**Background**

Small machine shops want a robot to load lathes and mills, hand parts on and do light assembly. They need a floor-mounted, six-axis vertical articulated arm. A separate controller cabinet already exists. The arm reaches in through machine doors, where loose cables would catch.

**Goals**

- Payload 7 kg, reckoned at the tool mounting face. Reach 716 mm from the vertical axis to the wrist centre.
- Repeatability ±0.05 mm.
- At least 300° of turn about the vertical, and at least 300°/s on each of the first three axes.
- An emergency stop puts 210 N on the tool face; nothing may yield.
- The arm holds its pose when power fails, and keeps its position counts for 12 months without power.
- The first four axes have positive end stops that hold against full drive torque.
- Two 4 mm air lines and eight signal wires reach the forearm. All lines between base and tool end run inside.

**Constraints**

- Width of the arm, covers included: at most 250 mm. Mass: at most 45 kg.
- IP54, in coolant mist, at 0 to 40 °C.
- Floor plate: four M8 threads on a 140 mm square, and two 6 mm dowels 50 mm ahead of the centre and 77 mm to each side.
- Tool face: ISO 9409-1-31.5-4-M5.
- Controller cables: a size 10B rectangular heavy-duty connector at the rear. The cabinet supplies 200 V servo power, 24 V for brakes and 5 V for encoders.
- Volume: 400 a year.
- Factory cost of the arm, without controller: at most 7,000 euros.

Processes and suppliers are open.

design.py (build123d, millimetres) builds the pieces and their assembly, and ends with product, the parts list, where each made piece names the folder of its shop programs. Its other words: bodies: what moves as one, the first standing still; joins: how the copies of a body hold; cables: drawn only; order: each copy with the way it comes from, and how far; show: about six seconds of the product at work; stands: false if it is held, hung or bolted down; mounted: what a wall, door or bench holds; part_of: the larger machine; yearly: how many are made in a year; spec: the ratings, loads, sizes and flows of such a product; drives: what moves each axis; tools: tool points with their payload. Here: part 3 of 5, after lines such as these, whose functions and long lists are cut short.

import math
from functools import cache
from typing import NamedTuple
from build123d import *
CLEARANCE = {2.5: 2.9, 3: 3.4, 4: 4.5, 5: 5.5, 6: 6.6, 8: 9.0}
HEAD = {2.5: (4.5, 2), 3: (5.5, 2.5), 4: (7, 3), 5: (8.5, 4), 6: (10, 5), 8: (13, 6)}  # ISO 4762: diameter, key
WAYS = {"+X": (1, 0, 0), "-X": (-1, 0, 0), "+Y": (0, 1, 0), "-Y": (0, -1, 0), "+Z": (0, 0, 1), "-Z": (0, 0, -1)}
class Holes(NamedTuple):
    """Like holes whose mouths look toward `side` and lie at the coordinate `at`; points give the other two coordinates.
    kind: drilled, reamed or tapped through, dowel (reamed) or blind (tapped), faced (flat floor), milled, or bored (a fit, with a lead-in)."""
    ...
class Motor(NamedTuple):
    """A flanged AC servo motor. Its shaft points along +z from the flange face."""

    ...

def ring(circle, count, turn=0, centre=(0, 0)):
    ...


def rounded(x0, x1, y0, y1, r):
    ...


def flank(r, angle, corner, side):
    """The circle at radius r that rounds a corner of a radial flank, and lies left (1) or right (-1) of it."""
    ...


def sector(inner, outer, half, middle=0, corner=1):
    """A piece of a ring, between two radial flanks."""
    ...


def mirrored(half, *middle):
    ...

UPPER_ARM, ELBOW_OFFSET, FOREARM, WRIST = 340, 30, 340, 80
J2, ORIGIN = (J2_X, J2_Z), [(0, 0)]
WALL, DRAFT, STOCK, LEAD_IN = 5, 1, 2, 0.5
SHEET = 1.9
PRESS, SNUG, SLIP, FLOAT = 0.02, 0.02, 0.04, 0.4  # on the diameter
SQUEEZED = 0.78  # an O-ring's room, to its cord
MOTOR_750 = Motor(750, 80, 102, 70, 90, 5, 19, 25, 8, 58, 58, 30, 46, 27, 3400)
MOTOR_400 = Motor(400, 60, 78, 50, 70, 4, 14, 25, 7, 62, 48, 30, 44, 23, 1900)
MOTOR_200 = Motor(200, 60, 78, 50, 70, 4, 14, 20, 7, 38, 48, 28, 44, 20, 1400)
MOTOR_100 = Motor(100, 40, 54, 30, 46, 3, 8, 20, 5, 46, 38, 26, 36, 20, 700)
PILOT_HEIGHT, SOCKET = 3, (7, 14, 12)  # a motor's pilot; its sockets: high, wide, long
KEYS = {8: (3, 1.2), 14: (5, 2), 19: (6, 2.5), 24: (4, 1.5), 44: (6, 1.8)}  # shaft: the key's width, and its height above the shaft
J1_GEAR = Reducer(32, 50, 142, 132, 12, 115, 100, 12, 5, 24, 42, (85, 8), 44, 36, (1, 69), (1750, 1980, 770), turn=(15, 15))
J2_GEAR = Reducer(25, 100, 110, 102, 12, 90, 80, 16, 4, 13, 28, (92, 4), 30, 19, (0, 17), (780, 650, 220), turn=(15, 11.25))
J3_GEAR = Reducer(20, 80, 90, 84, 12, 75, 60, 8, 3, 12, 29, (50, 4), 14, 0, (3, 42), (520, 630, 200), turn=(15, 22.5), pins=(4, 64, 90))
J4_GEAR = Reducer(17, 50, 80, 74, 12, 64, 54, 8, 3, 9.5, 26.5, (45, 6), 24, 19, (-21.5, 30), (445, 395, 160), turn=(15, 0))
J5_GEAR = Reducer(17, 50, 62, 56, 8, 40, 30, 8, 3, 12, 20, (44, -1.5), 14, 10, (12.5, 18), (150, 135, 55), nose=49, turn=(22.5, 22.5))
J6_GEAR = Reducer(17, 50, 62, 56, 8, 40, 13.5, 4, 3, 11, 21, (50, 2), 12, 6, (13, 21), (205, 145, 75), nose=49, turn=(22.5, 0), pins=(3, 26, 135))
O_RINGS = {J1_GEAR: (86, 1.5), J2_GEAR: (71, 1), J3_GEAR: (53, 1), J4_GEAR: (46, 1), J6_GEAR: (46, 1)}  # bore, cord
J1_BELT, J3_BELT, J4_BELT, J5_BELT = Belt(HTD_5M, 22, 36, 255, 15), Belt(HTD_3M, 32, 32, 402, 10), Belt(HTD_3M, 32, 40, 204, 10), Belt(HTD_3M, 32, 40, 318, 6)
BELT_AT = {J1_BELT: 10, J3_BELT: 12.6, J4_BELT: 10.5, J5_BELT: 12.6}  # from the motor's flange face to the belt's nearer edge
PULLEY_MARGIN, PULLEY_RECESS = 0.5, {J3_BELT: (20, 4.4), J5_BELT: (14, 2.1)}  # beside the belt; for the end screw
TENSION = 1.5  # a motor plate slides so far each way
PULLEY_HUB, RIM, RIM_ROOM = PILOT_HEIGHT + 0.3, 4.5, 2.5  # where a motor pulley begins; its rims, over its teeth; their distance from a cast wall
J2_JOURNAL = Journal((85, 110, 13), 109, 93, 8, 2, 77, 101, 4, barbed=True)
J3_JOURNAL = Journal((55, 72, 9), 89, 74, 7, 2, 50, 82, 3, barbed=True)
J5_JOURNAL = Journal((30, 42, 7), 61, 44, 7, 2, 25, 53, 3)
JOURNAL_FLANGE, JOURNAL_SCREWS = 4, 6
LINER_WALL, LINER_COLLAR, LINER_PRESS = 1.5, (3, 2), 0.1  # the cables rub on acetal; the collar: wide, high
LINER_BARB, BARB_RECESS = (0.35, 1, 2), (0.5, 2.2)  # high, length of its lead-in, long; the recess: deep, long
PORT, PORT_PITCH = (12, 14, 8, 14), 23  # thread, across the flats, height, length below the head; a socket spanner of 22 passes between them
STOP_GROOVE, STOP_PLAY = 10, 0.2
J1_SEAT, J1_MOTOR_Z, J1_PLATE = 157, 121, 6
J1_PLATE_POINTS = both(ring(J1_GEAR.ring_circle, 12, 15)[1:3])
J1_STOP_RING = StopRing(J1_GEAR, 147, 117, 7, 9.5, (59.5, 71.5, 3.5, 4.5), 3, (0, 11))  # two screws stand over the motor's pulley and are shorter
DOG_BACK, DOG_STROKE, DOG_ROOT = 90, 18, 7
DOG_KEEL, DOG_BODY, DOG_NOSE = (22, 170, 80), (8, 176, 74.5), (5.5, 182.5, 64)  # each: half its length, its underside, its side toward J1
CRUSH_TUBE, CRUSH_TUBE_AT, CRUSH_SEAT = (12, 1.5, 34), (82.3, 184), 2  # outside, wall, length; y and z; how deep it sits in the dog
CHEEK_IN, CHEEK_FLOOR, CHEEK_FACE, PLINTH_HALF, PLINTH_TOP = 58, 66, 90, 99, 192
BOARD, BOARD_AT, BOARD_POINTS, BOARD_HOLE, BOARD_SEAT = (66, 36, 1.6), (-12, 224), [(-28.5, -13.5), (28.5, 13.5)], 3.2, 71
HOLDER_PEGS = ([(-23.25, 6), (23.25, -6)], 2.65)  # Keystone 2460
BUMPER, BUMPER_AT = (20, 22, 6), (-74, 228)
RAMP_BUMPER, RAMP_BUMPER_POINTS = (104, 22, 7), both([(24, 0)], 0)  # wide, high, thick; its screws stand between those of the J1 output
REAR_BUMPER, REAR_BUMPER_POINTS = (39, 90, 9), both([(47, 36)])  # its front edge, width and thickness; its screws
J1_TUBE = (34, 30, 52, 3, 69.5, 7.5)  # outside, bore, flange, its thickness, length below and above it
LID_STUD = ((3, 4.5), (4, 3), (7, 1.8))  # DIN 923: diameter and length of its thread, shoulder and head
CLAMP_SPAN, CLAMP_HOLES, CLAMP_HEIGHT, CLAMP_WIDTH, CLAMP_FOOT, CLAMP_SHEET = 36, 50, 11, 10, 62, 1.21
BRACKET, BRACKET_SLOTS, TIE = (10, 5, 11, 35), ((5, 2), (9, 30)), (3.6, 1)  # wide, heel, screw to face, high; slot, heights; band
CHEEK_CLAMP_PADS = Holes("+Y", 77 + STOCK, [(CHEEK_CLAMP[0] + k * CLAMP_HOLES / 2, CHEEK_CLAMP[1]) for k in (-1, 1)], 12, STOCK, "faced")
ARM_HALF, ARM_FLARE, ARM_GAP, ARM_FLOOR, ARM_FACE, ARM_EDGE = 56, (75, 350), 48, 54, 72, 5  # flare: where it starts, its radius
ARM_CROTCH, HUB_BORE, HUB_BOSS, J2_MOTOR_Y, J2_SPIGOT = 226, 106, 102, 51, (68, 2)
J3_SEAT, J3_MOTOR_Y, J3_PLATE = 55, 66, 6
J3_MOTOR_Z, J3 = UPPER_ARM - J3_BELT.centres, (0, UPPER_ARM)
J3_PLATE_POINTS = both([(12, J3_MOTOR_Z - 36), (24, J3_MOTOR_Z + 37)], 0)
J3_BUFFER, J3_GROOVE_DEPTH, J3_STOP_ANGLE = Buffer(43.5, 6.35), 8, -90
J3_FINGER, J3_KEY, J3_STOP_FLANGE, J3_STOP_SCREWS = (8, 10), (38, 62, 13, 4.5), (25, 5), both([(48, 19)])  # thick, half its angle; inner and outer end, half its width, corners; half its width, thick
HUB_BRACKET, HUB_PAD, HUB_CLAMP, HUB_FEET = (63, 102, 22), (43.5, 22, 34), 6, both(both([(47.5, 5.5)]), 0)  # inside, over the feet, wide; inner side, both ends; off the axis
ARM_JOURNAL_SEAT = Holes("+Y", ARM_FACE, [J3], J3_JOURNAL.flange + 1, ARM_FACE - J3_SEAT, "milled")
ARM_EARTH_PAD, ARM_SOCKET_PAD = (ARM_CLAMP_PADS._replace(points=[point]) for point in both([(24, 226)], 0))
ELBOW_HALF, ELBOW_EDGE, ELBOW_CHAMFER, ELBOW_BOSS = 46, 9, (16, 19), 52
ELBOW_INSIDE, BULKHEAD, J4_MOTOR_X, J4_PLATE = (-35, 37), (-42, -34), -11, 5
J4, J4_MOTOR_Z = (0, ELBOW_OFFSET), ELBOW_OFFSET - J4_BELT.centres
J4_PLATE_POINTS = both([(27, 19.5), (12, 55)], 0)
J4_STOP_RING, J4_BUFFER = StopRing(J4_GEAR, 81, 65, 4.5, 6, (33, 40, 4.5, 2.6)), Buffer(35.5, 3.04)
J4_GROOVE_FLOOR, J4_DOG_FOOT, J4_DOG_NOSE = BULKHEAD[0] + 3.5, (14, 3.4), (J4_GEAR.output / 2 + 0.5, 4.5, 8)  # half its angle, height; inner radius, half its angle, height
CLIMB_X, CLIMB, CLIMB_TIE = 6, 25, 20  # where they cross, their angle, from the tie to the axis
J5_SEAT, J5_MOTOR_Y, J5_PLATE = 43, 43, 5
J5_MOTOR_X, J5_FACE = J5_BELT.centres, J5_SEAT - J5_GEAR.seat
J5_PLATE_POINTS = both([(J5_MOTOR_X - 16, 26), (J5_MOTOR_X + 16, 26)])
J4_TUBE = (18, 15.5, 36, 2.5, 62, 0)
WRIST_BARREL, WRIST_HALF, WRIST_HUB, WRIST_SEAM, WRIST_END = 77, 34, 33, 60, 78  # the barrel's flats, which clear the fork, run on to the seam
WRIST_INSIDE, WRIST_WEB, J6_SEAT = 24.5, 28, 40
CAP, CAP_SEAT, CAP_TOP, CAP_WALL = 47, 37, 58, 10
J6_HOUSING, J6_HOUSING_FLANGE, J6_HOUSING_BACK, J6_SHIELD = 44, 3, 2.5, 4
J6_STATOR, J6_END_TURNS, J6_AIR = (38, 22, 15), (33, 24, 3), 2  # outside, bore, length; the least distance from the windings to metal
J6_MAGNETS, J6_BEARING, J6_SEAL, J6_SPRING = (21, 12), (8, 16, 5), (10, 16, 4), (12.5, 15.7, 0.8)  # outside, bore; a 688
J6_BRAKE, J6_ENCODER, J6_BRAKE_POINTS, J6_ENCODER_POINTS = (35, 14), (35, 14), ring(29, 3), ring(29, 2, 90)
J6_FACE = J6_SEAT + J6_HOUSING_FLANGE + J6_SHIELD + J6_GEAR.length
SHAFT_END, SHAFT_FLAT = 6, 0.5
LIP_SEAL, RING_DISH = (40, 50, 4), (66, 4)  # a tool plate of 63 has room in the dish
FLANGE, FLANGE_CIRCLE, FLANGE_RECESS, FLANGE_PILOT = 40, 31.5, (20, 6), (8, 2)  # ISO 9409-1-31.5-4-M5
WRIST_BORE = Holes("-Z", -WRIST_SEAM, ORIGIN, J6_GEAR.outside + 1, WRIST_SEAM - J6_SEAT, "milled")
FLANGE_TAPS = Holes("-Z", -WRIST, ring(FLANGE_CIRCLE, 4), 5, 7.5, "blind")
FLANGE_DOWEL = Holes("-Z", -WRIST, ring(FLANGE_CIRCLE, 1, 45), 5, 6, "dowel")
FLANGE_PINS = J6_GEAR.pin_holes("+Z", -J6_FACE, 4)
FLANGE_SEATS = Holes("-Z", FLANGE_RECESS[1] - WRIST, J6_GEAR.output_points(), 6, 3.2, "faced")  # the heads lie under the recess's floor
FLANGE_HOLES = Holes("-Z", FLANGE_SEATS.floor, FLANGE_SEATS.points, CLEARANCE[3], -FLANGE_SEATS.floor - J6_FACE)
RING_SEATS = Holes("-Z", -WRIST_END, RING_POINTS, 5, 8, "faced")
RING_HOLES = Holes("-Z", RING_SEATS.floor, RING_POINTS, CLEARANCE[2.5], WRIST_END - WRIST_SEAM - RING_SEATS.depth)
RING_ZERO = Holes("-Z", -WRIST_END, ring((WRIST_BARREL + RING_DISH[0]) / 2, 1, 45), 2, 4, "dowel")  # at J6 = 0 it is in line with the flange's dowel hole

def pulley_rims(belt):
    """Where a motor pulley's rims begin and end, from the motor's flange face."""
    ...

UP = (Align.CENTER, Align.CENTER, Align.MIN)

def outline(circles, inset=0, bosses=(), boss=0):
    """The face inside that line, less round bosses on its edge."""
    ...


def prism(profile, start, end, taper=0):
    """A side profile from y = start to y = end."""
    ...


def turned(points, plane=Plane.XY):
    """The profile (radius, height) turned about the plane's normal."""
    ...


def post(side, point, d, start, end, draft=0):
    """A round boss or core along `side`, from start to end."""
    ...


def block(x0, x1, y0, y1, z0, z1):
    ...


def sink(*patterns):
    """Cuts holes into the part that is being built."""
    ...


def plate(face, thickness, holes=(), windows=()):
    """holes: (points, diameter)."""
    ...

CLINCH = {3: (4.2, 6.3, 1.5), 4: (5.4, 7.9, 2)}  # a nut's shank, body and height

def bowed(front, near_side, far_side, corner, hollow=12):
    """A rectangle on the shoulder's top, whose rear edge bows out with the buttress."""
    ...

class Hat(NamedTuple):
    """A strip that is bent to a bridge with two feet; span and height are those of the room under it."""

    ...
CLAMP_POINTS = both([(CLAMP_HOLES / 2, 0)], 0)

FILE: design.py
CLAMP_HAT = Hat(CLAMP_SHEET, CLAMP_SPAN, CLAMP_HEIGHT, CLAMP_FOOT, CLAMP_WIDTH, CLAMP_POINTS)
HUB_TOP = CHEEK_CLAMP_PADS.floor + CLAMP_SHEET  # the cables lie as high on the hub's bracket as in the cheek's clamp
HUB_HAT = Hat(SHEET, HUB_BRACKET[0], HUB_TOP - SHEET - HUB_PAD[2], *HUB_BRACKET[1:], HUB_FEET, 3, [(x, HUB_CLAMP) for x, _ in CLAMP_POINTS])


def hat(h):
    t, half, top = h.sheet, h.span / 2, h.height
    with BuildPart() as part:
        with BuildSketch(Plane.XZ) as section:
            side = [(h.foot / 2, 0), (h.foot / 2, t), (half + t, t), (half + t, top + t), (half, top), (half, 0)]
            Polygon(*side[:4], *[(-x, z) for x, z in side[3::-1]], (-half, 0), (-half, top), *side[4:], align=None)
            for corners, r in ((side[2::2], t), (side[3::2], 2 * t)):
                fillet([v for v in section.vertices() if any(math.dist((abs(v.X), v.Y), c) < 0.01 for c in corners)], r)
        extrude(amount=h.width / 2, both=True)
        if h.corner:
            fillet(part.edges().filter_by(Axis.Z).filter_by(lambda e: abs(e.center().X) > h.foot / 2 - 0.01), h.corner)
        sink(Holes("+Z", t, h.screws, CLEARANCE[3], t), *[Holes("+Z", top + t, h.nuts, CLINCH[3][0], t)] * bool(h.nuts))
    return part.part


def make_cable_clamp():
    return hat(CLAMP_HAT)


def make_hub_bracket():
    return hat(HUB_HAT)


def make_cable_bracket():
    """An angle on one screw. The cables run along y on its face, and a tie goes through its two slots."""
    (wide, heel, face, high), (slot, heights), t = BRACKET, BRACKET_SLOTS, SHEET
    with BuildPart() as part:
        with BuildSketch(Plane.XZ) as section:
            Polygon((-heel, 0), (face, 0), (face, high), (face - t, high), (face - t, t), (-heel, t), align=None)
            for corner, r in (((face - t, t), t), ((face, 0), 2 * t)):
                fillet(section.vertices().sort_by_distance(Vector(corner))[0], r)
        extrude(amount=wide / 2, both=True)
        Hole(CLEARANCE[3] / 2)
        with BuildSketch(Plane.YZ.offset(face)):
            with Locations(*[(0, z) for z in heights]):
                RectangleRounded(*slot, 0.5)
        extrude(amount=-t, mode=Mode.SUBTRACT)
    return part.part


# The elbow's bracket stands on the J4 motor plate, with its face over the climbing cables
BUNDLE = 13.4  # across the cables that go through the J4 tube
CLIMBING = Pos(CLIMB_X, 0, ELBOW_OFFSET) * Rot(-CLIMB, 0, 0)  # they come along -y
ELBOW_BRACKET = CLIMBING * Plane((J4_MOTOR_X - CLIMB_X, CLIMB_TIE, BUNDLE / 2 + BRACKET[2]), WAYS["-Z"], WAYS["+X"]).location


class MotorPlate(NamedTuple):
    """Seen from the shaft's end, about the motor's axis, with the driven pulley toward +x."""

    motor: Motor
    thickness: float
    edge: list
    slots: list
    screw: float
    window: tuple = ()
    bracket: tuple = ()


MOTOR_PLATES = {
    "J1": MotorPlate(MOTOR_750, J1_PLATE, mirrored([(-32, -32, 8), (4, -46.5, 5.5), (12, -60, -8), (38, -63.8, 6), (38, -18, 6)], (J1_BELT.centres, 0, -15)), [(J1_BELT.centres - x, y) for x, y in J1_PLATE_POINTS], 5),
    "J3": MotorPlate(MOTOR_400, J3_PLATE, mirrored([(-36.5, -12, 5), (-24.75, -24.75, 4.5), (37.5, -24, 5.5)]), [(z - J3_MOTOR_Z, x) for x, z in J3_PLATE_POINTS], 4),
    "J4": MotorPlate(MOTOR_200, J4_PLATE, mirrored([(-24.75, -24.75, 5), (37, -27, 5), (54, -27, 5), (73.5, -12, 6)]), [(z - J4_MOTOR_Z, y) for y, z in J4_PLATE_POINTS], 4, (J4_BELT.centres, 26),
                     (ELBOW_BRACKET.position.Z - J4_MOTOR_Z, ELBOW_BRACKET.position.Y)),
    "J5": MotorPlate(MOTOR_100, J5_PLATE, rounded(-22, 22, -30.5, 30.5, 4), [(J5_MOTOR_X - x, z) for x, z in J5_PLATE_POINTS], 3),
}


def plate_holes(p):
    """The pilot and the motor's threads; in the J4 plate also the cables' window and the thread for their bracket."""
    holes = [Holes("+Z", p.thickness, ORIGIN, p.motor.pilot + SLIP, p.thickness, "milled"), Holes("+Z", p.thickness, ring(p.motor.circle, 4, 45), p.motor.screw, p.thickness, "tapped")]
    if p.window:
        holes += [Holes("+Z", p.thickness, [(p.window[0], 0)], p.window[1], p.thickness, "milled"), Holes("+Z", p.thickness, [p.bracket], 3, p.thickness, "tapped")]
    return holes


def motor_plate(p):
    with BuildPart() as part:
        with BuildSketch():
            add(outline(p.edge))
            with Locations(*p.slots):
                SlotCenterToCenter(2 * TENSION, CLEARANCE[p.screw], mode=Mode.SUBTRACT)
        extrude(amount=p.thickness)
        sink(*plate_holes(p))
    return part.part


def make_j1_motor_plate():
    return motor_plate(MOTOR_PLATES["J1"])


def make_j3_motor_plate():
    return motor_plate(MOTOR_PLATES["J3"])


def make_j4_motor_plate():
    return motor_plate(MOTOR_PLATES["J4"])


def make_j5_motor_plate():
    return motor_plate(MOTOR_PLATES["J5"])


BUMPER_RECESS, BUMPER_SEAT = 6.5, 2.5  # for a screw: across, and the rubber under its head


def rubber_pad(edge, thick, points):
    with BuildPart() as part:
        extrude(outline(edge), thick, taper=3)
        fillet(part.edges().group_by(Axis.Z)[-1], 1.5)
        with Locations(*[(x, y, thick) for x, y in points]):
            CounterBoreHole(CLEARANCE[3] / 2, BUMPER_RECESS / 2, thick - BUMPER_SEAT)
    return part.part


def make_bumper():
    wide, high, thick = BUMPER
    return rubber_pad(rounded(-wide / 2, wide / 2, -high / 2, high / 2, 3), thick, ORIGIN)


def make_ramp_bumper():
    wide, high, thick = RAMP_BUMPER
    return rubber_pad(rounded(-wide / 2, wide / 2, -high / 2, high / 2, 3), thick, RAMP_BUMPER_POINTS)


def make_rear_bumper():
    front, wide, thick = REAR_BUMPER
    return rubber_pad(bowed(front, -wide / 2, wide / 2, 3), thick, REAR_BUMPER_POINTS)


def make_battery_board():
    return plate(outline(rounded(-BOARD[0] / 2, BOARD[0] / 2, -BOARD[1] / 2, BOARD[1] / 2, 2)), BOARD[2], [(BOARD_POINTS, BOARD_HOLE), HOLDER_PEGS])


# ---------------------------------------------------------------- turned pieces
# A round piece is a list of steps (diameter, from, to) outside and inside; its edges have lead-ins.


def stepped(steps, inside=False, lead=LEAD_IN):
    """The line (radius, z) along such steps, with a chamfer on every edge that stands out."""
    points, way = [], -1 if inside else 1
    for k, (d, start, end) in enumerate(steps):
        r = d / 2
        for z, other, run in ((start, steps[k - 1][0] if k else None, 1), (end, steps[k + 1][0] if k + 1 < len(steps) else None, -1)):
            proud = other is None or (d - other) * way > 2.4 * lead
            points += [(r - way * lead, z), (r, z + run * lead)][::run] if proud else [(r, z)]
    return points


def round_piece(outside, inside=(), lead=LEAD_IN):
    bore = stepped(inside, True, lead) if inside else [(0, outside[0][1]), (0, outside[-1][2])]
    return turned(stepped(outside, False, lead) + bore[::-1])


def journal_steps(j):
    """The flange's seat lies on z = 0, the spigot points toward -z."""
    bore, _, width = j.bearing
    neck, tip = -j.pilot_length - j.gap, -j.pilot_length - j.gap - width
    outside = [(bore + PRESS / 2, tip, neck), (bore + 4, neck, -j.pilot_length), (j.pilot - FLOAT, -j.pilot_length, 0), (j.flange, 0, JOURNAL_FLANGE)]
    deep, long = BARB_RECESS
    return outside, [(j.bore + 2 * deep, tip, tip + long), (j.bore, tip + long, JOURNAL_FLANGE)] if j.barbed else [(j.bore, tip, JOURNAL_FLANGE)]


def journal_holes(j):
    return Holes("+Z", JOURNAL_FLANGE, ring(j.circle, JOURNAL_SCREWS), CLEARANCE[j.screw], JOURNAL_FLANGE)


def journal_jacks(j):
    """Two threads for screws that lift the journal out."""
    return Holes("+Z", JOURNAL_FLANGE, ring(j.circle, 2, 90), j.screw, JOURNAL_FLANGE, "tapped")


def journal(j):
    with BuildPart() as part:
        add(round_piece(*journal_steps(j)))
        sink(journal_holes(j), journal_jacks(j))
    return part.part


def make_j2_journal():
    return journal(J2_JOURNAL)


def make_j3_journal():
    return journal(J3_JOURNAL)


def make_j5_journal():
    return journal(J5_JOURNAL)


def liner_steps(j):
    """A bush through the whole journal, with a collar on its flange."""
    (wide, high), tip = LINER_COLLAR, journal_steps(j)[0][0][1]
    return [(j.bore + LINER_PRESS, tip, JOURNAL_FLANGE), (j.bore + 2 * wide, JOURNAL_FLANGE, JOURNAL_FLANGE + high)], [(j.bore - 2 * LINER_WALL, tip, JOURNAL_FLANGE + high)]


def barbed_line(j):
    """The liner's outside (radius, z): its tip, the barb's lead-in, crest and square back, the seat and the collar."""
    (high, lead, long), line = LINER_BARB, stepped(liner_steps(j)[0])
    (_, tip), (r, start) = line[:2]
    return [*line[:2], (r + high, start + lead), (r + high, tip + long), (r, tip + long), *line[2:]]


def barbed_liner(j):
    return turned(barbed_line(j) + stepped(liner_steps(j)[1], True)[::-1])


def make_j2_liner():
    return barbed_liner(J2_JOURNAL)


def make_j3_liner():
    return barbed_liner(J3_JOURNAL)


def make_j5_liner():
    return round_piece(*liner_steps(J5_JOURNAL))


def tube_steps(sizes):
    outside, bore, flange, thick, below, above = sizes
    return [(outside - 0.2, -below, 0), (flange, 0, thick), (outside - 0.2, thick, thick + above)][: 3 if above else 2], [(bore, -below, thick + above)]


J4_TUBE_HOLES = Holes("+Z", J4_TUBE[3], ring(29.5, 2, 90), CLEARANCE[3], J4_TUBE[3])


def make_j1_cable_tube():
    return round_piece(*tube_steps(J1_TUBE), 0.3)


def make_j4_cable_tube():
    with BuildPart() as part:
        add(round_piece(*tube_steps(J4_TUBE), 0.3))
        sink(J4_TUBE_HOLES)
    return part.part


# The J5 input has z along the reducer's axis, from its output face. The shaft runs in two 688 bearings, one in the flexspline's hub and one in the cover;
# they take the belt's 80 N with 39 and 119 N. The end screw clamps pulley, spacer and outer bearing against the shaft's shoulder.
J5_BEARING, J5_SEATS, J5_END_FLOAT = J6_BEARING, J6_BEARING[0] + PRESS / 4, 0.1
J5_BEARINGS_AT = (5, J5_GEAR.length + J5_GEAR.boss[1])
J5_SPACER, J5_COVER_FLANGE, J5_COVER_HUB = (8.1, 10.5, 2), 3, (20, 2)
J5_SPACER_AT, J5_COVER_TOP = J5_BEARINGS_AT[1] + J5_BEARING[2], J5_GEAR.length + J5_COVER_FLANGE
J5_PULLEY_AT = J5_MOTOR_Y - J5_FACE + BELT_AT[J5_BELT] - 2 * PULLEY_MARGIN
J5_WEB = (J5_SPACER_AT + J5_SPACER[2], J5_PULLEY_AT + J5_BELT.width + 4 * PULLEY_MARGIN - PULLEY_RECESS[J5_BELT][1])  # where the pulley grips the shaft
J5_SHAFT_STEPS = [(J5_SEATS, J5_BEARINGS_AT[0], J5_BEARINGS_AT[0] + J5_BEARING[2]), (11, J5_BEARINGS_AT[0] + J5_BEARING[2], J5_GEAR.shaft_ends[0]),
                  (J5_GEAR.bore - PRESS, J5_GEAR.shaft_ends[0], J5_BEARINGS_AT[1]), (J5_SEATS, J5_BEARINGS_AT[1], J5_WEB[1] - 0.2)]
J5_SHAFT_FLATS = [(J5_GEAR.bore, *J5_SHAFT_STEPS[2][1:]), (J5_BEARING[0], J5_WEB[0] - 0.5, J5_SHAFT_STEPS[3][2])]  # for the wave generator and the pulley: diameter, from, to
J5_SHAFT_TAP = Holes("+Z", J5_SHAFT_STEPS[3][2], ORIGIN, 3, 6, "blind")
J5_COVER_STEPS = ([(J5_GEAR.boss[0] - SLIP, J5_BEARINGS_AT[1], J5_GEAR.length), (J5_GEAR.outside, J5_GEAR.length, J5_COVER_TOP), (J5_COVER_HUB[0], J5_COVER_TOP, J5_COVER_TOP + J5_COVER_HUB[1])],
                  [(J5_BEARING[1] + SNUG, J5_BEARINGS_AT[1], J5_SPACER_AT + J5_END_FLOAT), (14, J5_SPACER_AT + J5_END_FLOAT, J5_COVER_TOP + J5_COVER_HUB[1])])
J5_COVER_HOLES = Holes("+Z", J5_COVER_TOP, J5_GEAR.ring_points(), CLEARANCE[3], J5_COVER_FLANGE)


def flat_on(d, start, end, play=0):
    """What a flat takes off a shaft, or leaves standing in its hub."""
    return block(d / 2 - SHAFT_FLAT + play, d / 2 + 1, -d / 2 + 0.5, d / 2 - 0.5, start, end)


def make_j5_input_shaft():
    with BuildPart() as part:
        add(round_piece(J5_SHAFT_STEPS, lead=0.3))
        add([flat_on(*flat) for flat in J5_SHAFT_FLATS], mode=Mode.SUBTRACT)
        sink(J5_SHAFT_TAP)
    return part.part


def make_j5_bearing_cover():
    with BuildPart() as part:
        add(round_piece(*J5_COVER_STEPS, 0.3))
        sink(J5_COVER_HOLES)
    return part.part


# The J6 pieces have z along the wrist's axis, from the wrist centre toward the flange.
# The front bearing is the fixed one, for the wave generator's 43 N of thrust: a cap clamps its outer ring in the shield, and its inner ring lies between the shaft's collar and the seal's sleeve.
J6_SHIELD_AT = J6_SEAT + J6_HOUSING_FLANGE
J6_GEAR_AT = J6_SHIELD_AT + J6_SHIELD
J6_BRAKE_AT = J6_HOUSING_BACK - J6_BRAKE[1]
J6_ENCODER_AT = J6_BRAKE_AT - J6_ENCODER[1]
J6_REAR_BEARING = J6_HOUSING_BACK + 1.2 + J6_SPRING[2]  # it floats, and a wave washer takes up the play of both bearings
J6_FLOOR = J6_REAR_BEARING + J6_BEARING[2]
J6_CORE = J6_FLOOR + J6_AIR + J6_END_TURNS[2]  # where the stator's laminations begin
J6_CAP, J6_CAP_GAP = (32, 6), 0.1  # diameter, thickness; it stands clear of the shield, on the outer ring
J6_SEAL_AT = J6_GEAR_AT - J6_GEAR.boss[1] - J6_SEAL[2]
J6_CAP_TOP = J6_SEAL_AT + J6_SEAL[2]
J6_CAP_AT = J6_CAP_TOP - J6_CAP[1]
J6_FRONT_BEARING, J6_SEATS = J6_CAP_AT - J6_BEARING[2], J6_BEARING[0] + PRESS / 4
J6_SLEEVE = (J6_BEARING[0] + SLIP, J6_SEAL[0], J6_GEAR_AT - J6_CAP_AT)
J6_SHIELD_BACK = J6_CORE + J6_STATOR[2] + J6_END_TURNS[2] + J6_AIR
J6_HOUSING_STEPS = ([(J6_HOUSING - SLIP, J6_HOUSING_BACK, J6_SEAT), (J6_GEAR.outside, J6_SEAT, J6_SHIELD_AT)],
                    [(12, J6_HOUSING_BACK, J6_REAR_BEARING - J6_SPRING[2]), (J6_BEARING[1] + SNUG, J6_REAR_BEARING - J6_SPRING[2], J6_FLOOR),
                     (J6_END_TURNS[0] + 2 * J6_AIR, J6_FLOOR, J6_CORE), (J6_STATOR[0] + SLIP, J6_CORE, J6_SHIELD_AT)])
# The shield centres the reducer on the motor: its spigot, its bearing seat and the recess for the reducer's pilot are turned true to each other.
J6_SHIELD_STEPS = ([(J6_END_TURNS[1] - 2 * J6_AIR, J6_FRONT_BEARING - 1.2, J6_SHIELD_BACK), (J6_STATOR[0] + SLIP - SNUG, J6_SHIELD_BACK, J6_SHIELD_AT), (J6_GEAR.outside, J6_SHIELD_AT, J6_GEAR_AT)],
                   [(14, J6_FRONT_BEARING - 1.2, J6_FRONT_BEARING), (J6_BEARING[1] + SNUG, J6_FRONT_BEARING, J6_CAP_AT - J6_CAP_GAP),
                    (J6_CAP[0], J6_CAP_AT - J6_CAP_GAP, J6_CAP_TOP), (J6_GEAR.boss[0], J6_CAP_TOP, J6_GEAR_AT)])
J6_CAP_STEPS = ([(J6_CAP[0] - SLIP, J6_CAP_AT, J6_CAP_TOP)], [(14, J6_CAP_AT, J6_SEAL_AT), (J6_SEAL[1], J6_SEAL_AT, J6_CAP_TOP)])
J6_SHAFT_STEPS = [(SHAFT_END - PRESS, J6_ENCODER_AT + 4, J6_HOUSING_BACK), (J6_SEATS, J6_HOUSING_BACK, J6_FLOOR), (10.5, J6_FLOOR, J6_CORE - 1),
                  (J6_MAGNETS[1] - SLIP, J6_CORE - 1, J6_CORE + J6_STATOR[2] + 1), (10.5, J6_CORE + J6_STATOR[2] + 1, J6_FRONT_BEARING), (J6_SEATS, J6_FRONT_BEARING, J6_GEAR_AT - 0.3),
                  (SHAFT_END - PRESS, J6_GEAR_AT - 0.3, J6_FACE - J6_GEAR.shaft_ends[0])]
J6_SHAFT_FLATS = [(SHAFT_END, *J6_SHAFT_STEPS[k][1:]) for k in (0, -1)]
J6_HOUSING_HOLES = Holes("+Z", J6_SHIELD_AT, J6_GEAR.ring_points(), CLEARANCE[3], J6_HOUSING_FLANGE)
J6_SHIELD_HOLES = Holes("+Z", J6_GEAR_AT, J6_GEAR.ring_points(), 3.5, J6_SHIELD)
J6_BRAKE_TAPS = Holes("-Z", J6_HOUSING_BACK, J6_BRAKE_POINTS, 2.5, J6_FLOOR - J6_HOUSING_BACK, "tapped")
J6_CAP_SEATS = Holes("+Z", J6_CAP_TOP, ring(24, 3), 5, 2.2, "faced")
J6_CAP_HOLES = Holes("+Z", J6_CAP_SEATS.floor, J6_CAP_SEATS.points, CLEARANCE[2.5], J6_CAP_SEATS.floor - J6_CAP_AT)
J6_CAP_TAPS = Holes("+Z", J6_CAP_AT - J6_CAP_GAP, J6_CAP_SEATS.points, 2.5, J6_CAP_AT - J6_CAP_GAP - J6_SHIELD_BACK, "tapped")
# The stator's leads leave by a slot in the housing's back, past the brake, and end in the motor's own socket, which is potted into the slot's mouth.
J6_LEADS, J6_SLOT_FLOOR = (-14.5, 2), J6_HOUSING_BACK + 5.5
J6_SLOT = [(*J6_LEADS, 4.6), (-J6_HOUSING / 2 - 4, J6_LEADS[1], 4.6)]
J6_LEAD_HOLE = Holes("-Z", J6_SLOT_FLOOR, [J6_LEADS], 7, J6_FLOOR - J6_SLOT_FLOOR)
FLANGE_STEPS = ([(FLANGE_PILOT[0] - SLIP, J6_FACE - FLANGE_PILOT[1], J6_FACE), (FLANGE - PRESS, J6_FACE, WRIST)], [(FLANGE_RECESS[0], WRIST - FLANGE_RECESS[1], WRIST)])
SEAL_AT = WRIST_END - RING_DISH[1] - LIP_SEAL[2] - 0.5

RING_STEPS = ([(WRIST_BARREL, WRIST_SEAM, WRIST_END)],  # the ring is centred on the reducer's nose
              [(WRIST_BORE.d, WRIST_SEAM, WRIST_SEAM + 1.5), (J6_GEAR.nose, WRIST_SEAM + 1.5, SEAL_AT - 4), (LIP_SEAL[1] - 5, SEAL_AT - 4, SEAL_AT),
               (LIP_SEAL[1], SEAL_AT, WRIST_END - RING_DISH[1]), (RING_DISH[0], WRIST_END - RING_DISH[1], WRIST_END)])


def flipped(holes):
    """Holes of the wrist's frame, for a piece whose z points toward the flange."""
    return holes._replace(side="+Z" if holes.side == "-Z" else "-Z", at=-holes.at, points=[(x, -y) for x, y in holes.points])


def make_j6_motor_housing():
    with BuildPart() as part:
        add(round_piece(*J6_HOUSING_STEPS, 0.3))
        extrude(Plane.XY.offset(J6_HOUSING_BACK) * outline(J6_SLOT), J6_SLOT_FLOOR - J6_HOUSING_BACK, mode=Mode.SUBTRACT)
        sink(J6_HOUSING_HOLES, J6_BRAKE_TAPS, J6_LEAD_HOLE)
    return part.part


def make_j6_shield():
    with BuildPart() as part:
        add(round_piece(*J6_SHIELD_STEPS, 0.3))
        sink(J6_SHIELD_HOLES, J6_CAP_TAPS)
    return part.part


def make_j6_bearing_cap():
    with BuildPart() as part:
        add(round_piece(*J6_CAP_STEPS, 0.3))
        sink(J6_CAP_SEATS, J6_CAP_HOLES)
    return part.part


def make_j6_shaft():
    with BuildPart() as part:
        add(round_piece(J6_SHAFT_STEPS, lead=0.3))
        add([flat_on(*flat) for flat in J6_SHAFT_FLATS], mode=Mode.SUBTRACT)
    return part.part


def make_wrist_ring():
    with BuildPart() as part:
        add(round_piece(*RING_STEPS, 0.6))
        sink(flipped(RING_SEATS), flipped(RING_HOLES), flipped(RING_ZERO))
    return part.part


def make_tool_flange():
    with BuildPart() as part:
        add(round_piece(FLANGE_STEPS[0]))
        sink(Holes("+Z", WRIST, ORIGIN, *FLANGE_RECESS, "bored"), flipped(FLANGE_TAPS), flipped(FLANGE_DOWEL), flipped(FLANGE_SEATS), flipped(FLANGE_HOLES), flipped(FLANGE_PINS))
    return part.part


# ---------------------------------------------------------------- hard stops


def stop_ring_steps(s):
    """The turned blank, as high as the tooth."""
    top = s.height + s.tooth[3]
    return [(s.outside, -s.lip, top)], [(s.gear.outside + SLIP, -s.lip, 0)] * bool(s.lip) + [(s.bore, 0, top)]


def stop_ring_holes(s):
    seats = Holes("+Z", s.height, s.points(), s.counterbore, s.gear.screw, "faced")
    return [seats, Holes("+Z", s.seat, s.points(), s.gear.screw + 0.3, s.seat), *[seats._replace(points=s.points(True), depth=s.height + 0.5)] * bool(s.passed)]


def tooth_outline(s):
    return sector(*s.tooth[:3], middle=-90)


def stop_ring(s):
    with BuildPart() as part:
        add(round_piece(*stop_ring_steps(s), 0.3))
        with BuildSketch(Plane.XY.offset(s.height)):
            Circle(s.outside)
            add(outline(tooth_outline(s)), mode=Mode.SUBTRACT)
        extrude(amount=s.tooth[3], mode=Mode.SUBTRACT)
        sink(*stop_ring_holes(s))
    return part.part


def make_j1_stop_ring():
    return stop_ring(J1_STOP_RING)


def make_j4_stop_ring():
    return stop_ring(J4_STOP_RING)


def j1_dog_tiers():
    """Keel, body and nose in the side view, each with its height over the dog's back."""
    (keel, bottom, _), (body, waist, _), (nose, chin, _), top, root = DOG_KEEL, DOG_BODY, DOG_NOSE, PLINTH_TOP, DOG_ROOT
    side = [(keel - 1, bottom + 1, 1), (keel - 1, waist - 1, 1), (body + root, waist + root, -root), (body - 1, top - 1, 1)]
    shapes = (side + [(-x, z, r) for x, z, r in side[::-1]], rounded(-body, body, waist, top, 1), rounded(-nose, nose, chin, top, 1))
    return [(shape, DOG_BACK - tier[2]) for shape, tier in zip(shapes, (DOG_KEEL, DOG_BODY, DOG_NOSE))]


def j3_block_tiers():
    """Flange, key and finger about the J3 axis."""
    (inner, outer, half, r), (wing, thick), (finger, angle) = J3_KEY, J3_STOP_FLANGE, J3_FINGER
    middle, top = J3_STOP_SCREWS[0][0], J3_SEAT + thick
    flange = mirrored([(inner + r, r - half, r), (middle - 3, 3 - wing, 3), (middle + 4, 3 - wing, 3), (outer - r, r - half, r)])
    return [(flange, thick), (rounded(inner, outer, -half, half, r), top - ARM_GAP),
            (sector(J3_BUFFER.radius - finger / 2, J3_BUFFER.radius + finger / 2, angle), top - ELBOW_HALF + J3_GROOVE_DEPTH - 0.5)]


def j4_dog_tiers():
    """Foot and nose about the J4 axis."""
    inner, outer = (J4_BUFFER.radius + k * (STOP_GROOVE / 2 - STOP_PLAY) for k in (-1, 1))
    return [(sector(inner, outer, J4_DOG_FOOT[0]), J4_DOG_FOOT[1]), (sector(J4_DOG_NOSE[0], outer, J4_DOG_NOSE[1]), J4_DOG_NOSE[2])]


DOG_SEATS = [Holes(side, k * (DOG_BODY[0] + DOG_ROOT), [(CRUSH_TUBE_AT[1], DOG_BACK - CRUSH_TUBE_AT[0])], CRUSH_TUBE[0] + STOP_PLAY, DOG_ROOT + CRUSH_SEAT, "faced") for side, k in (("+X", 1), ("-X", -1))]
J3_BLOCK_HOLES = Holes("+Z", J3_STOP_FLANGE[1], J3_STOP_SCREWS, CLEARANCE[5], J3_STOP_FLANGE[1])
J3_BLOCK_STEP = Holes("-Z", 0, ORIGIN, ARM_JOURNAL_SEAT.d, J3_STOP_FLANGE[1] + 0.1, "milled")  # the key reaches under the journal's flange


def tiered(tiers, *holes):
    """A block of outlines that stand on z = 0, each higher than the one before and inside it."""
    with BuildPart() as part:
        for shape, height in tiers:
            extrude(outline(shape), height)
        sink(*holes)
    return part.part


def make_j1_stop_dog():
    return tiered(j1_dog_tiers(), *DOG_SEATS)


def make_j3_stop_block():
    return tiered(j3_block_tiers(), J3_BLOCK_HOLES, J3_BLOCK_STEP)


def make_j4_stop_dog():
    return tiered(j4_dog_tiers())


def make_j1_stop_buffer():
    outside, wall, length = CRUSH_TUBE
    return plate(outline([(0, 0, outside / 2)]), length, [(ORIGIN, outside - 2 * wall)])


def tongue(b):
    corner = 0.5
    tip = [flank(b.radius + k * (b.tip / 2 - corner), b.angle, corner, -1) for k in (1, -1)]
    return plate(outline([(b.radius, 0, (STOP_GROOVE - STOP_PLAY) / 2), *tip]), b.thickness)


def make_j3_stop_buffer():
    return tongue(J3_BUFFER)


def make_j4_stop_buffer():
    return tongue(J4_BUFFER)


# ---------------------------------------------------------------- bought parts, modelled simply


def sleeve(bore, outside, start, end):
    return turned([(bore / 2, start), (outside / 2, start), (outside / 2, end), (bore / 2, end)])


@cache
def screw(size, length, button=False):
    """ISO 4762, or ISO 7380 with a button head."""
    (head, key), r, tip = HEAD[size], size / 2, 0.12 * size
    top = [(head / 2, 0), (head / 2, 0.9 * size), (0.45 * head, size), (0, size)]
    if button:
        key, top = {3: 2, 4: 2.5}[size], [(0.95 * size, 0), (0.95 * size, 0.08 * size), (0.86 * size, 0.22 * size), (0.4 * size, 0.55 * size), (0, 0.55 * size)]
    with BuildPart() as part:
        add(turned([(0, -length), (r - tip, -length), (r, tip - length), (r, 0), *top]))
        with BuildSketch(Plane.XY.offset(top[-1][1])):
            RegularPolygon(key / 2, 6, major_radius=False)
        extrude(amount=-0.55 * top[-1][1], mode=Mode.SUBTRACT)
    return part.part


@cache
def set_screw(size, length):
    with BuildPart() as part:
        add(turned([(0, -length), (0.38 * size, -length), (size / 2, 0.12 * size - length), (size / 2, 0), (0, 0)]))
        with BuildSketch():
            RegularPolygon(size / 4, 6, major_radius=False)
        extrude(amount=-size / 2, mode=Mode.SUBTRACT)
    return part.part


WASHER = {3: (3.2, 7, 0.5), 4: (4.3, 9, 0.8), 5: (5.3, 10, 1), 6: (6.4, 12, 1.6), 8: (8.4, 16, 1.6)}  # ISO 7089
WIDE_WASHER = {3: (3.2, 12, 1), 4: (4.3, 18, 1.2)}


def washer(bore, outside, thickness):
    return sleeve(bore, outside, 0, thickness)


TERMINAL, TOOTHED_WASHER = (4.3, 8, 0.8), (4.3, 8, 0.8)
TERMINAL_END = (15, 0, 2)  # where the lead goes in


def ring_terminal():
    """Its eye lies on z = 0, its barrel points along x."""
    with BuildPart() as part:
        add(washer(*TERMINAL))
        add(block(3, 9, -1.5, 1.5, 0, TERMINAL[2]))
        add(post("+X", TERMINAL_END[1:], 3.8, 7, TERMINAL_END[0]))
    return part.part


def cable_wrap(left, right, low, high):
    """Rubber tape round a bundle; the clamp squeezes it by 0.25 at the top and at the bottom."""
    with BuildPart() as part:
        add(prism(outline(rounded(-CLAMP_SPAN / 2, CLAMP_SPAN / 2, -0.25, CLAMP_HEIGHT + 0.25, 1.5)), -CLAMP_WIDTH / 2, CLAMP_WIDTH / 2))
        add(block(left, right, -CLAMP_WIDTH, CLAMP_WIDTH, low, high), mode=Mode.SUBTRACT)
    return part.part


def cable_tie():
    """A tie round six cables, in its mount, whose back lies on z = 0."""
    with BuildPart() as part:
        Box(13, 13, 3, align=UP)
        add(block(-3, 3, -3, 3, 3, 8.5))
        add(prism(outline(rounded(-9.5, 9.5, 8, 21.8, 3)), -1.8, 1.8))
        add(prism(outline(rounded(-8.5, 8.5, 9, 20.8, 2)), -3, 3), mode=Mode.SUBTRACT)
    return part.part


def strap(circles):
    """A tie drawn tight round circles in the side view; its head is left off"""
    wide, thick = TIE
    with BuildPart() as part:
        with BuildSketch(Plane.XZ):
            add(outline(circles, -thick))
            add(outline(circles), mode=Mode.SUBTRACT)
        extrude(amount=wide / 2, both=True)
    return part.part


def bracket_tie(cables):
    """A tie through a bracket's slots and round the cables (x, z, r) on its face."""
    face, (low, high), inset = BRACKET[2], BRACKET_SLOTS[1], BRACKET_SLOTS[0][1] / 2
    low, high = low + inset, high - inset
    return strap([(face - SHEET, high, 0.02), (face - SHEET, low, 0.02), (face, low, 0.02), *cables, (face, high, 0.02)])


def hexagon(flats, start, end):
    """Its corners are turned off at both ends."""
    r, corner = flats / 2, 0.6 * flats
    with BuildPart() as part:
        with BuildSketch(Plane.XY.offset(start)):
            RegularPolygon(r, 6, major_radius=False)
        extrude(amount=end - start)
        add(turned([(0, start), (r - 0.2, start), (corner, start + 0.06 * flats), (corner, end - 0.06 * flats), (r - 0.2, end), (0, end)]), mode=Mode.INTERSECT)
    return part.part


def port(bore):
    """A push-in union for a tube of that size, or the socket for the signal wires; its shoulder lies on z = 0."""
    thread, flats, high, length = PORT
    with BuildPart() as part:
        add([round_piece([(thread - 2, -length, 2 - length), (thread, 2 - length, 1), (flats - 3, 1, high)]), hexagon(flats, 0, high - 2)])
        sink(Holes("+Z", high, ORIGIN, bore, high, "faced"))
    return part.part


def lid_stud():
    """A slotted shoulder screw; its shoulder stands on z = 0."""
    (thread, length), (shoulder, high), (head, thick) = LID_STUD
    with BuildPart() as part:
        add(round_piece([(thread, -length, 0), (shoulder, 0, high), (head, high, high + thick)], lead=0.2))
        add(block(-head, head, -0.4, 0.4, high + thick / 2, high + thick), mode=Mode.SUBTRACT)
    return part.part


INLINE, INLINE_EAR = (-6.8, 14, 20, (204, 217, 230)), (5, 2)  # its sides, its height, its ends and seam; the ear's radius and thickness


def inline_connector():
    """The socket with its ear, on the arm's pad, and the plug; they lie in the arm's frame."""
    (x0, x1, high, (start, seam, end)), (r, thick) = INLINE, INLINE_EAR
    y, (x, z) = ARM_SOCKET_PAD.floor, ARM_SOCKET_PAD.points[0]
    with BuildPart() as socket:
        add(prism(outline(rounded(x0, x1, seam, end, 1)), y, y + high))
        add(prism(outline([(x, z, r), (x0 + 3, z - 2, r - 1)]), y, y + thick))
        sink(Holes("+Y", y + thick, [(x, z)], CLEARANCE[3], thick))
    return socket.part, prism(outline(rounded(x0, x1, start, seam, 1)), y, y + high)


def dowel(d, length):
    return round_piece([(d, 0, length)], lead=d / 10)


def diamond_pin(d, length, shank):
    """A locating pin whose head keeps only two narrow lands, toward +x and -x; it gives way along y by 0.05 each way."""
    land, waist, r = d / 10, 0.32 * d, (d - SNUG) / 2
    with BuildPart() as part:
        add(dowel(d + PRESS, length))
        with BuildSketch(Plane.XY.offset(shank), mode=Mode.PRIVATE) as head:
            side = [(d, land), (math.sqrt(r**2 - land**2), land), (0, waist), (-math.sqrt(r**2 - land**2), land), (-d, land)]
            Polygon(*side, *[(x, -y) for x, y in side[::-1]], align=None)
            Circle(r, mode=Mode.INTERSECT)
        with BuildSketch(Plane.XY.offset(shank)):
            Circle(d)
            add(head.sketch_local, mode=Mode.SUBTRACT)
        extrude(amount=length, mode=Mode.SUBTRACT)
    return part.part


def clinch_nut(size):
    shank, body, high = CLINCH[size]
    return turned([(size / 2, -0.9), (shank / 2, -0.9), (shank / 2, 0), (body / 2, 0), (body / 2, high), (size / 2, high)])


def bearing_rings(bore, outside, width):
    """The inner and the outer ring. The balls, which hold them together, are drawn as a ridge"""
    r, rim, ball = (bore + 0.32 * (outside - bore)) / 2, outside / 2, (outside - bore) / 8
    race = [(r, 0.3), (r, width / 2 - ball / 2), (r + ball, width / 2 - ball / 2), (r + ball, width / 2 + ball / 2), (r, width / 2 + ball / 2), (r, width - 0.3)]
    play = [(x + 0.02, z + math.copysign(0.01, z - width / 2)) for x, z in race]
    return (turned([(bore / 2, 0), (r, 0), *race[1:-1], (r, width), (bore / 2, width)]),
            turned([(rim - 1.2, play[0][1]), (rim - 1.2, 0), (rim, 0), (rim, width), (rim - 1.2, width), (rim - 1.2, play[-1][1]), *play[::-1]]))


def o_ring(bore, cord):
    with BuildPart() as part:
        Torus((bore + cord) / 2, cord / 2)
    return part.part


def lip_seal(sizes):
    """Its lip looks toward -z."""
    bore, outside, width = (v / 2 for v in sizes)
    return turned([(outside, 0), (outside, 2 * width), (bore + 1, 2 * width), (bore - 0.15, 1), (bore + 0.6, 0.3), (min(bore + 2, outside - 1.5), 2 * width - 1.2), (outside - 1.2, 2 * width - 1.2), (outside - 1.2, 0)])


def keyway(shaft):
    """Its width, and how far its floor lies from the axis."""
    return KEYS[shaft][0] + SLIP, shaft / 2 + KEYS[shaft][1] + 0.2


def key(shaft, start, end):
    wide, high = KEYS[shaft]
    return block(shaft / 2 - 1.2, shaft / 2 + high, -wide / 2, wide / 2, start, end)


def socket_at(m):
    """The middles of a motor's power and encoder sockets."""
    return [(d / 2 + SOCKET[0] / 2 - 1, 0, -z) for d, z in ((m.brake, m.stator_length + m.brake_length / 2), (m.encoder, m.stator_length + m.brake_length + m.encoder_length / 2))]


@cache
def motor_parts(m):
    """Stator with its housing, rotor, brake and encoder."""
    back, rotor, stub = -m.stator_length, 0.5 * m.frame, 0.6 * m.shaft
    end = back - m.brake_length
    with BuildPart() as stator:
        with BuildSketch():
            Rectangle(m.frame, m.frame)
            Circle(m.corners / 2, mode=Mode.INTERSECT)
        extrude(amount=back)
        with BuildSketch(Plane.XY.offset(-m.flange)):
            with PolarLocations(m.circle / 2 + 6, 4, 45):
                SlotCenterToCenter(12, HEAD[m.screw][0] + 1.5)
        extrude(amount=back, mode=Mode.SUBTRACT)
        Cylinder(m.pilot / 2, PILOT_HEIGHT, align=UP)
        sink(Holes("+Z", 0, ring(m.circle, 4, 45), CLEARANCE[m.screw], m.flange))
        add([sleeve(0, m.shaft + 0.1, back, PILOT_HEIGHT), sleeve(0, rotor + 1, back + 6, -m.flange)], mode=Mode.SUBTRACT)
    with BuildPart() as turning:
        add(round_piece([(stub, end - 6, back), (m.shaft, back, back + 6.1), (rotor, back + 6.1, -m.flange - 0.1), (m.shaft, -m.flange - 0.1, m.shaft_length)], lead=0.3))
        add(key(m.shaft, m.shaft_length - min(13, m.shaft), m.shaft_length - 1))
        if m is MOTOR_750:
            sink(Holes("+Z", m.shaft_length, ORIGIN, 5, 12, "faced"))
    housings = []
    for d, top, length, hollow, (x, _, z) in zip((m.brake, m.encoder), (back, end), (m.brake_length, m.encoder_length), (m.brake_length, 7), socket_at(m)):
        with BuildPart() as housing:
            add(round_piece([(d, top - length, top)], lead=1))
            add(sleeve(0, stub + 1, top - hollow, top), mode=Mode.SUBTRACT)
            with Locations((x - 1, 0, z)):
                Box(SOCKET[0] + 2, *SOCKET[1:])
        housings.append(housing.part)
    return stator.part, turning.part, *housings


def gear_taps(g):
    return Holes("-Z", 0, g.output_points(), g.screw, 2 * g.screw + 1, "faced")


@cache
def reducer_parts(g):
    """The outer ring, the output and the wave generator. In a hat unit the flexspline is on the ring, in a cup unit on the output."""
    flex, out, rim, (boss, high), top = g.flex, g.output / 2, g.outside / 2, g.boss, g.length
    shaft = g.shaft / 2 + 0.05
    if g.nose:  # a cup unit is open at its back
        pilot, lip = (boss - SNUG * (high > 0)) / 2, top + min(high, 0) - 1
        back = [(pilot, top), (pilot, top + high), (flex + 0.1, top + high)]
        fixed = [(out + 0.05, 4), (g.nose / 2 - SLIP / 2, 4), (g.nose / 2 - SLIP / 2, g.seat), (rim, g.seat), (rim, top), *back, (flex + 0.1, g.seat - 3), (out + 0.05, g.seat - 3)]
        output = [(0, 0), (out - SLIP / 2, 0), (out - SLIP / 2, g.seat - 2.9), (flex, g.seat - 2.9), (flex, lip), (flex - 0.6, lip), (flex - 0.6, g.seat - 1), (0, g.seat - 1)]
        cam = (g.shaft_ends[0], lip)
    else:
        inner = 0 if g.shaft_ends[1] < top else shaft
        fixed = [(out + 0.05, g.seat), (rim - SLIP / 2, g.seat), (rim - SLIP / 2, top), (boss / 2 - SLIP / 2, top), (boss / 2 - SLIP / 2, top + high), (inner, top + high), (inner, top - 1),
                 (flex - 0.6, top - 1), (flex - 0.6, 3), (flex, 3), (flex, top - 4), (out + 0.05, top - 4)]
        mouth = [(J2_SPIGOT[0] / 2, 2.5), (J2_SPIGOT[0] / 2, 0)] if not inner else [(shaft, 2.5), (shaft, 0)] if g.bore else [(0, 2.5), (0, 0)]
        output = [(out - SLIP / 2, 0), (out - SLIP / 2, top - 4.1), (flex + 0.1, top - 4.1), (flex + 0.1, 2.5), *mouth]
        cam = (3.5, 3.5 + 0.38 * g.size)
    with BuildPart() as outer:
        add(turned(fixed))
        sink(Holes("+Z", top, g.ring_points(), CLEARANCE[g.screw], top - g.seat))
        if g is J4_GEAR:
            sink(Holes("+Z", top + high, J4_TUBE_HOLES.points, 3, 6, "faced"))
        if g is J6_GEAR:
            add(o_ring_groove(g, top + high, -1), mode=Mode.SUBTRACT)
    with BuildPart() as inner_ring:
        add(turned(output))
        sink(gear_taps(g))
        if g.pins:
            sink(g.pin_holes("-Z", 0, 4.5, "faced"))
        if g is J6_GEAR:
            sink(Holes("-Z", 0, ORIGIN, FLANGE_PILOT[0], FLANGE_PILOT[1] + 0.5, "faced"))
        elif g is J5_GEAR:
            add([sleeve(0, J5_BEARING[1] + SNUG, J5_BEARINGS_AT[0], g.seat), sleeve(0, 14, J5_BEARINGS_AT[0] - 0.5, g.seat)], mode=Mode.SUBTRACT)
        elif g in O_RINGS:
            add(o_ring_groove(g, 0, 1), mode=Mode.SUBTRACT)
    start, end = g.shaft_ends
    with BuildPart() as wave:
        add(sleeve(g.bore, g.shaft, start, end))
        add(sleeve(g.shaft, 2 * flex - 1.3, *cam))
        if g is J2_GEAR:
            wide, floor = keyway(g.bore)
            add(block(0, floor, -wide / 2, wide / 2, 0, end), mode=Mode.SUBTRACT)
            add(sleeve(CLEARANCE[5], g.shaft, end - 3, end))
        elif g.nose:
            add(flat_on(g.bore, start, end, PRESS))
        else:
            first, last = pulley_span(g)
            add(key(g.shaft, first + 0.5, last - 0.5))
            collar = (last, -0.5) if first < 0 else (top + high + 0.2, first)
            add(sleeve(g.shaft, g.shaft + 5, *collar))
            if not g.bore:
                sink(Holes("+Z", end, ORIGIN, END_SCREW[g][0], END_SCREW[g][1], "faced"))
    return outer.part, inner_ring.part, wave.part


def o_ring_groove(g, face, way):
    bore, cord = O_RINGS[g]
    return sleeve(bore - 0.2 * cord, bore + 2.6 * cord, *sorted((face, face + way * SQUEEZED * cord)))


END_SCREW = {J3_GEAR: (4, 10)}


def pulley_bore(belt, gear):
    """The steps inside a driven pulley. It is keyed; an end screw holds it on a solid shaft, retaining compound on a hollow one."""
    width, (recess, depth) = belt.width + 4 * PULLEY_MARGIN, PULLEY_RECESS.get(belt, (0, 0))
    return [(gear.shaft + PRESS, 0, width - depth), (recess, width - depth, width)] if recess else [(gear.shaft + SLIP, 0, width)]


@cache
def pulley_face(belt, teeth):
    """The rim with its HTD grooves."""
    form, r = belt.form, belt.size(teeth) / 2
    half = math.degrees(math.asin((form.root + form.tip) / (r - form.tip)))
    first, last = (ring(2 * (r - form.tip), teeth, 180 / teeth + k * half) for k in (-1, 1))
    roots = ring(2 * (r - form.depth + form.root), teeth, 180 / teeth)
    return outline([circle for a, b, c in zip(first, roots, last) for circle in ((*a, form.tip), (*b, -form.root), (*c, form.tip))])


def driven_pulley(belt, gear):
    """A stock HTD pulley without rims, finish-bored and keyed to order."""
    bore, (wide, floor) = pulley_bore(belt, gear), keyway(gear.shaft)
    width = bore[-1][2]
    with BuildPart() as part:
        extrude(pulley_face(belt, belt.driven), width, (0, 0, 1))
        add([turned([(0, 0), *stepped(bore, True), (0, width)]), block(0, floor, -wide / 2, wide / 2, 0, width)], mode=Mode.SUBTRACT)
    return part.part


def j5_pulley():
    """The same with a flat in its bore, recessed over the cover's hub and for the end screw."""
    top = J5_PULLEY_AT + J5_BELT.width + 4 * PULLEY_MARGIN
    bore = [(J5_COVER_HUB[0] + 2, J5_PULLEY_AT, J5_WEB[0]), (J5_SEATS + PRESS, *J5_WEB), (PULLEY_RECESS[J5_BELT][0], J5_WEB[1], top)]
    with BuildPart() as part:
        extrude(Pos(0, 0, J5_PULLEY_AT) * pulley_face(J5_BELT, J5_BELT.driven), top - J5_PULLEY_AT, (0, 0, 1))
        add(turned([(0, J5_PULLEY_AT), *stepped(bore, True, 0.3), (0, top)]), mode=Mode.SUBTRACT)
        add(flat_on(J5_BEARING[0], *J5_WEB, PRESS))
    return part.part


def pulley_span(g):
    """Where the driven pulley grips a reducer's input shaft."""
    belt = {J1_GEAR: J1_BELT, J3_GEAR: J3_BELT, J4_GEAR: J4_BELT}[g]
    grip = pulley_bore(belt, g)[0][2]
    start, end = g.shaft_ends
    return (start, start + grip) if start < 0 else (end - grip + (0.2 if belt in PULLEY_RECESS else 0), end + (0.2 if belt in PULLEY_RECESS else 0))


@cache
def motor_pulley(belt, m):
    """A stock HTD pulley with two rims, a keyway and a set screw."""
    d, (first, last), (wide, floor) = belt.size(belt.driver), pulley_rims(belt), keyway(m.shaft)
    with BuildPart() as part:
        extrude(Pos(0, 0, first + 1) * pulley_face(belt, belt.driver), last - first - 2, (0, 0, 1))
        add([sleeve(0, d + RIM, first, first + 1), sleeve(0, d + RIM, last - 1, last), sleeve(0, m.shaft + 10, PULLEY_HUB, first)])
        add([sleeve(0, m.shaft + PRESS, 0, 40), block(0, floor, -wide / 2, wide / 2, 0, 40)], mode=Mode.SUBTRACT)
        sink(pulley_tap(belt, m))
    return part.part


def pulley_tap(belt, m):
    return Holes("+Y", m.shaft / 2 + 5, [(0, (PULLEY_HUB + pulley_rims(belt)[0]) / 2)], 3, 6, "faced")


def timing_belt(belt):
    """About the motor's axis, the driven pulley toward +x; its teeth are left off"""
    wheels = [(0, 0, belt.size(belt.driver) / 2), (belt.centres, 0, belt.size(belt.driven) / 2)]
    with BuildPart() as part:
        with BuildSketch(Plane.XY.offset(BELT_AT[belt])):
            add(outline(wheels, -belt.form.back))
            add(outline(wheels), mode=Mode.SUBTRACT)
        extrude(amount=belt.width)
    return part.part


def j6_motor():
    """The frameless stator with its end turns, and the magnet ring."""
    (outside, bore, length), (coil, coil_bore, overhang) = J6_STATOR, J6_END_TURNS
    with BuildPart() as stator:
        add(sleeve(bore, outside, J6_CORE, J6_CORE + length))
        add(sleeve(coil_bore, coil, J6_CORE - overhang, J6_CORE + length + overhang))
    return stator.part, sleeve(J6_MAGNETS[1], J6_MAGNETS[0], J6_CORE, J6_CORE + length)


def on_flat(outside, start, end):
    with BuildPart() as part:
        add(sleeve(SHAFT_END, outside, start, end))
        add(flat_on(SHAFT_END, start, end, PRESS))
    return part.part


J6_PLUGS, J6_PLUG = (J6_HOUSING_BACK - 4, J6_BRAKE_AT - 1.5), (J6_LEADS[1] - 4.5, J6_LEADS[1] + 4.5, 7)  # where the power and the encoder cable go in; the plugs' sides in y, their height
J6_POWER_SOCKET, J6_ENCODER_SOCKET = (-20.8, -17), (-19, -14)  # face and back; they look toward the window under the cap


def j6_power_socket():
    return block(*J6_POWER_SOCKET, *J6_PLUG[:2], J6_HOUSING_BACK, J6_SLOT_FLOOR)


def j6_plug(socket, z, top=None):
    """An angled plug with a latch; its cable comes from the side, at z."""
    y0, y1, high = J6_PLUG
    with BuildPart() as part:
        extrude(Plane.YZ.offset(socket[0]) * outline(rounded(y0, y1, z - high / 2, top or z + high / 2, 1)), -CAP_SEAT - socket[0] + 0.5)
    return part.part


def j6_brake():
    """The coil with its springs and plates, and the friction disc."""
    d, length = J6_BRAKE
    with BuildPart() as coil:
        add(sleeve(SHAFT_END + 3, d, J6_BRAKE_AT, J6_HOUSING_BACK))
        add(sleeve(0, 22.2, J6_BRAKE_AT + 1.9, J6_BRAKE_AT + 5.1), mode=Mode.SUBTRACT)
        sink(Holes("-Z", J6_BRAKE_AT, J6_BRAKE_POINTS, 5, 3, "faced"), Holes("-Z", J6_BRAKE_AT, J6_BRAKE_POINTS, CLEARANCE[2.5], length), Holes("-Z", J6_BRAKE_AT, J6_ENCODER_POINTS, 2.5, 6, "faced"))
    return coil.part, on_flat(22, J6_BRAKE_AT + 2, J6_BRAKE_AT + 5)


def j6_encoder():
    """The reading head in its case, and the code disc."""
    d, length = J6_ENCODER
    with BuildPart() as case:
        add(round_piece([(d, J6_ENCODER_AT, J6_BRAKE_AT)], lead=1))
        add([sleeve(0, SHAFT_END + 1, J6_ENCODER_AT + 3, J6_BRAKE_AT), sleeve(0, 20.2, J6_ENCODER_AT + 5.9, J6_ENCODER_AT + 11.1)], mode=Mode.SUBTRACT)
        add(block(*J6_ENCODER_SOCKET, *J6_PLUG[:2], J6_PLUGS[1] - J6_PLUG[2] / 2, J6_BRAKE_AT))
        sink(Holes("-Z", J6_ENCODER_AT, J6_ENCODER_POINTS, 5, length - 4, "faced"), Holes("-Z", J6_ENCODER_AT, J6_ENCODER_POINTS, CLEARANCE[2.5], length))
    return case.part, on_flat(20, J6_ENCODER_AT + 6, J6_ENCODER_AT + 11)
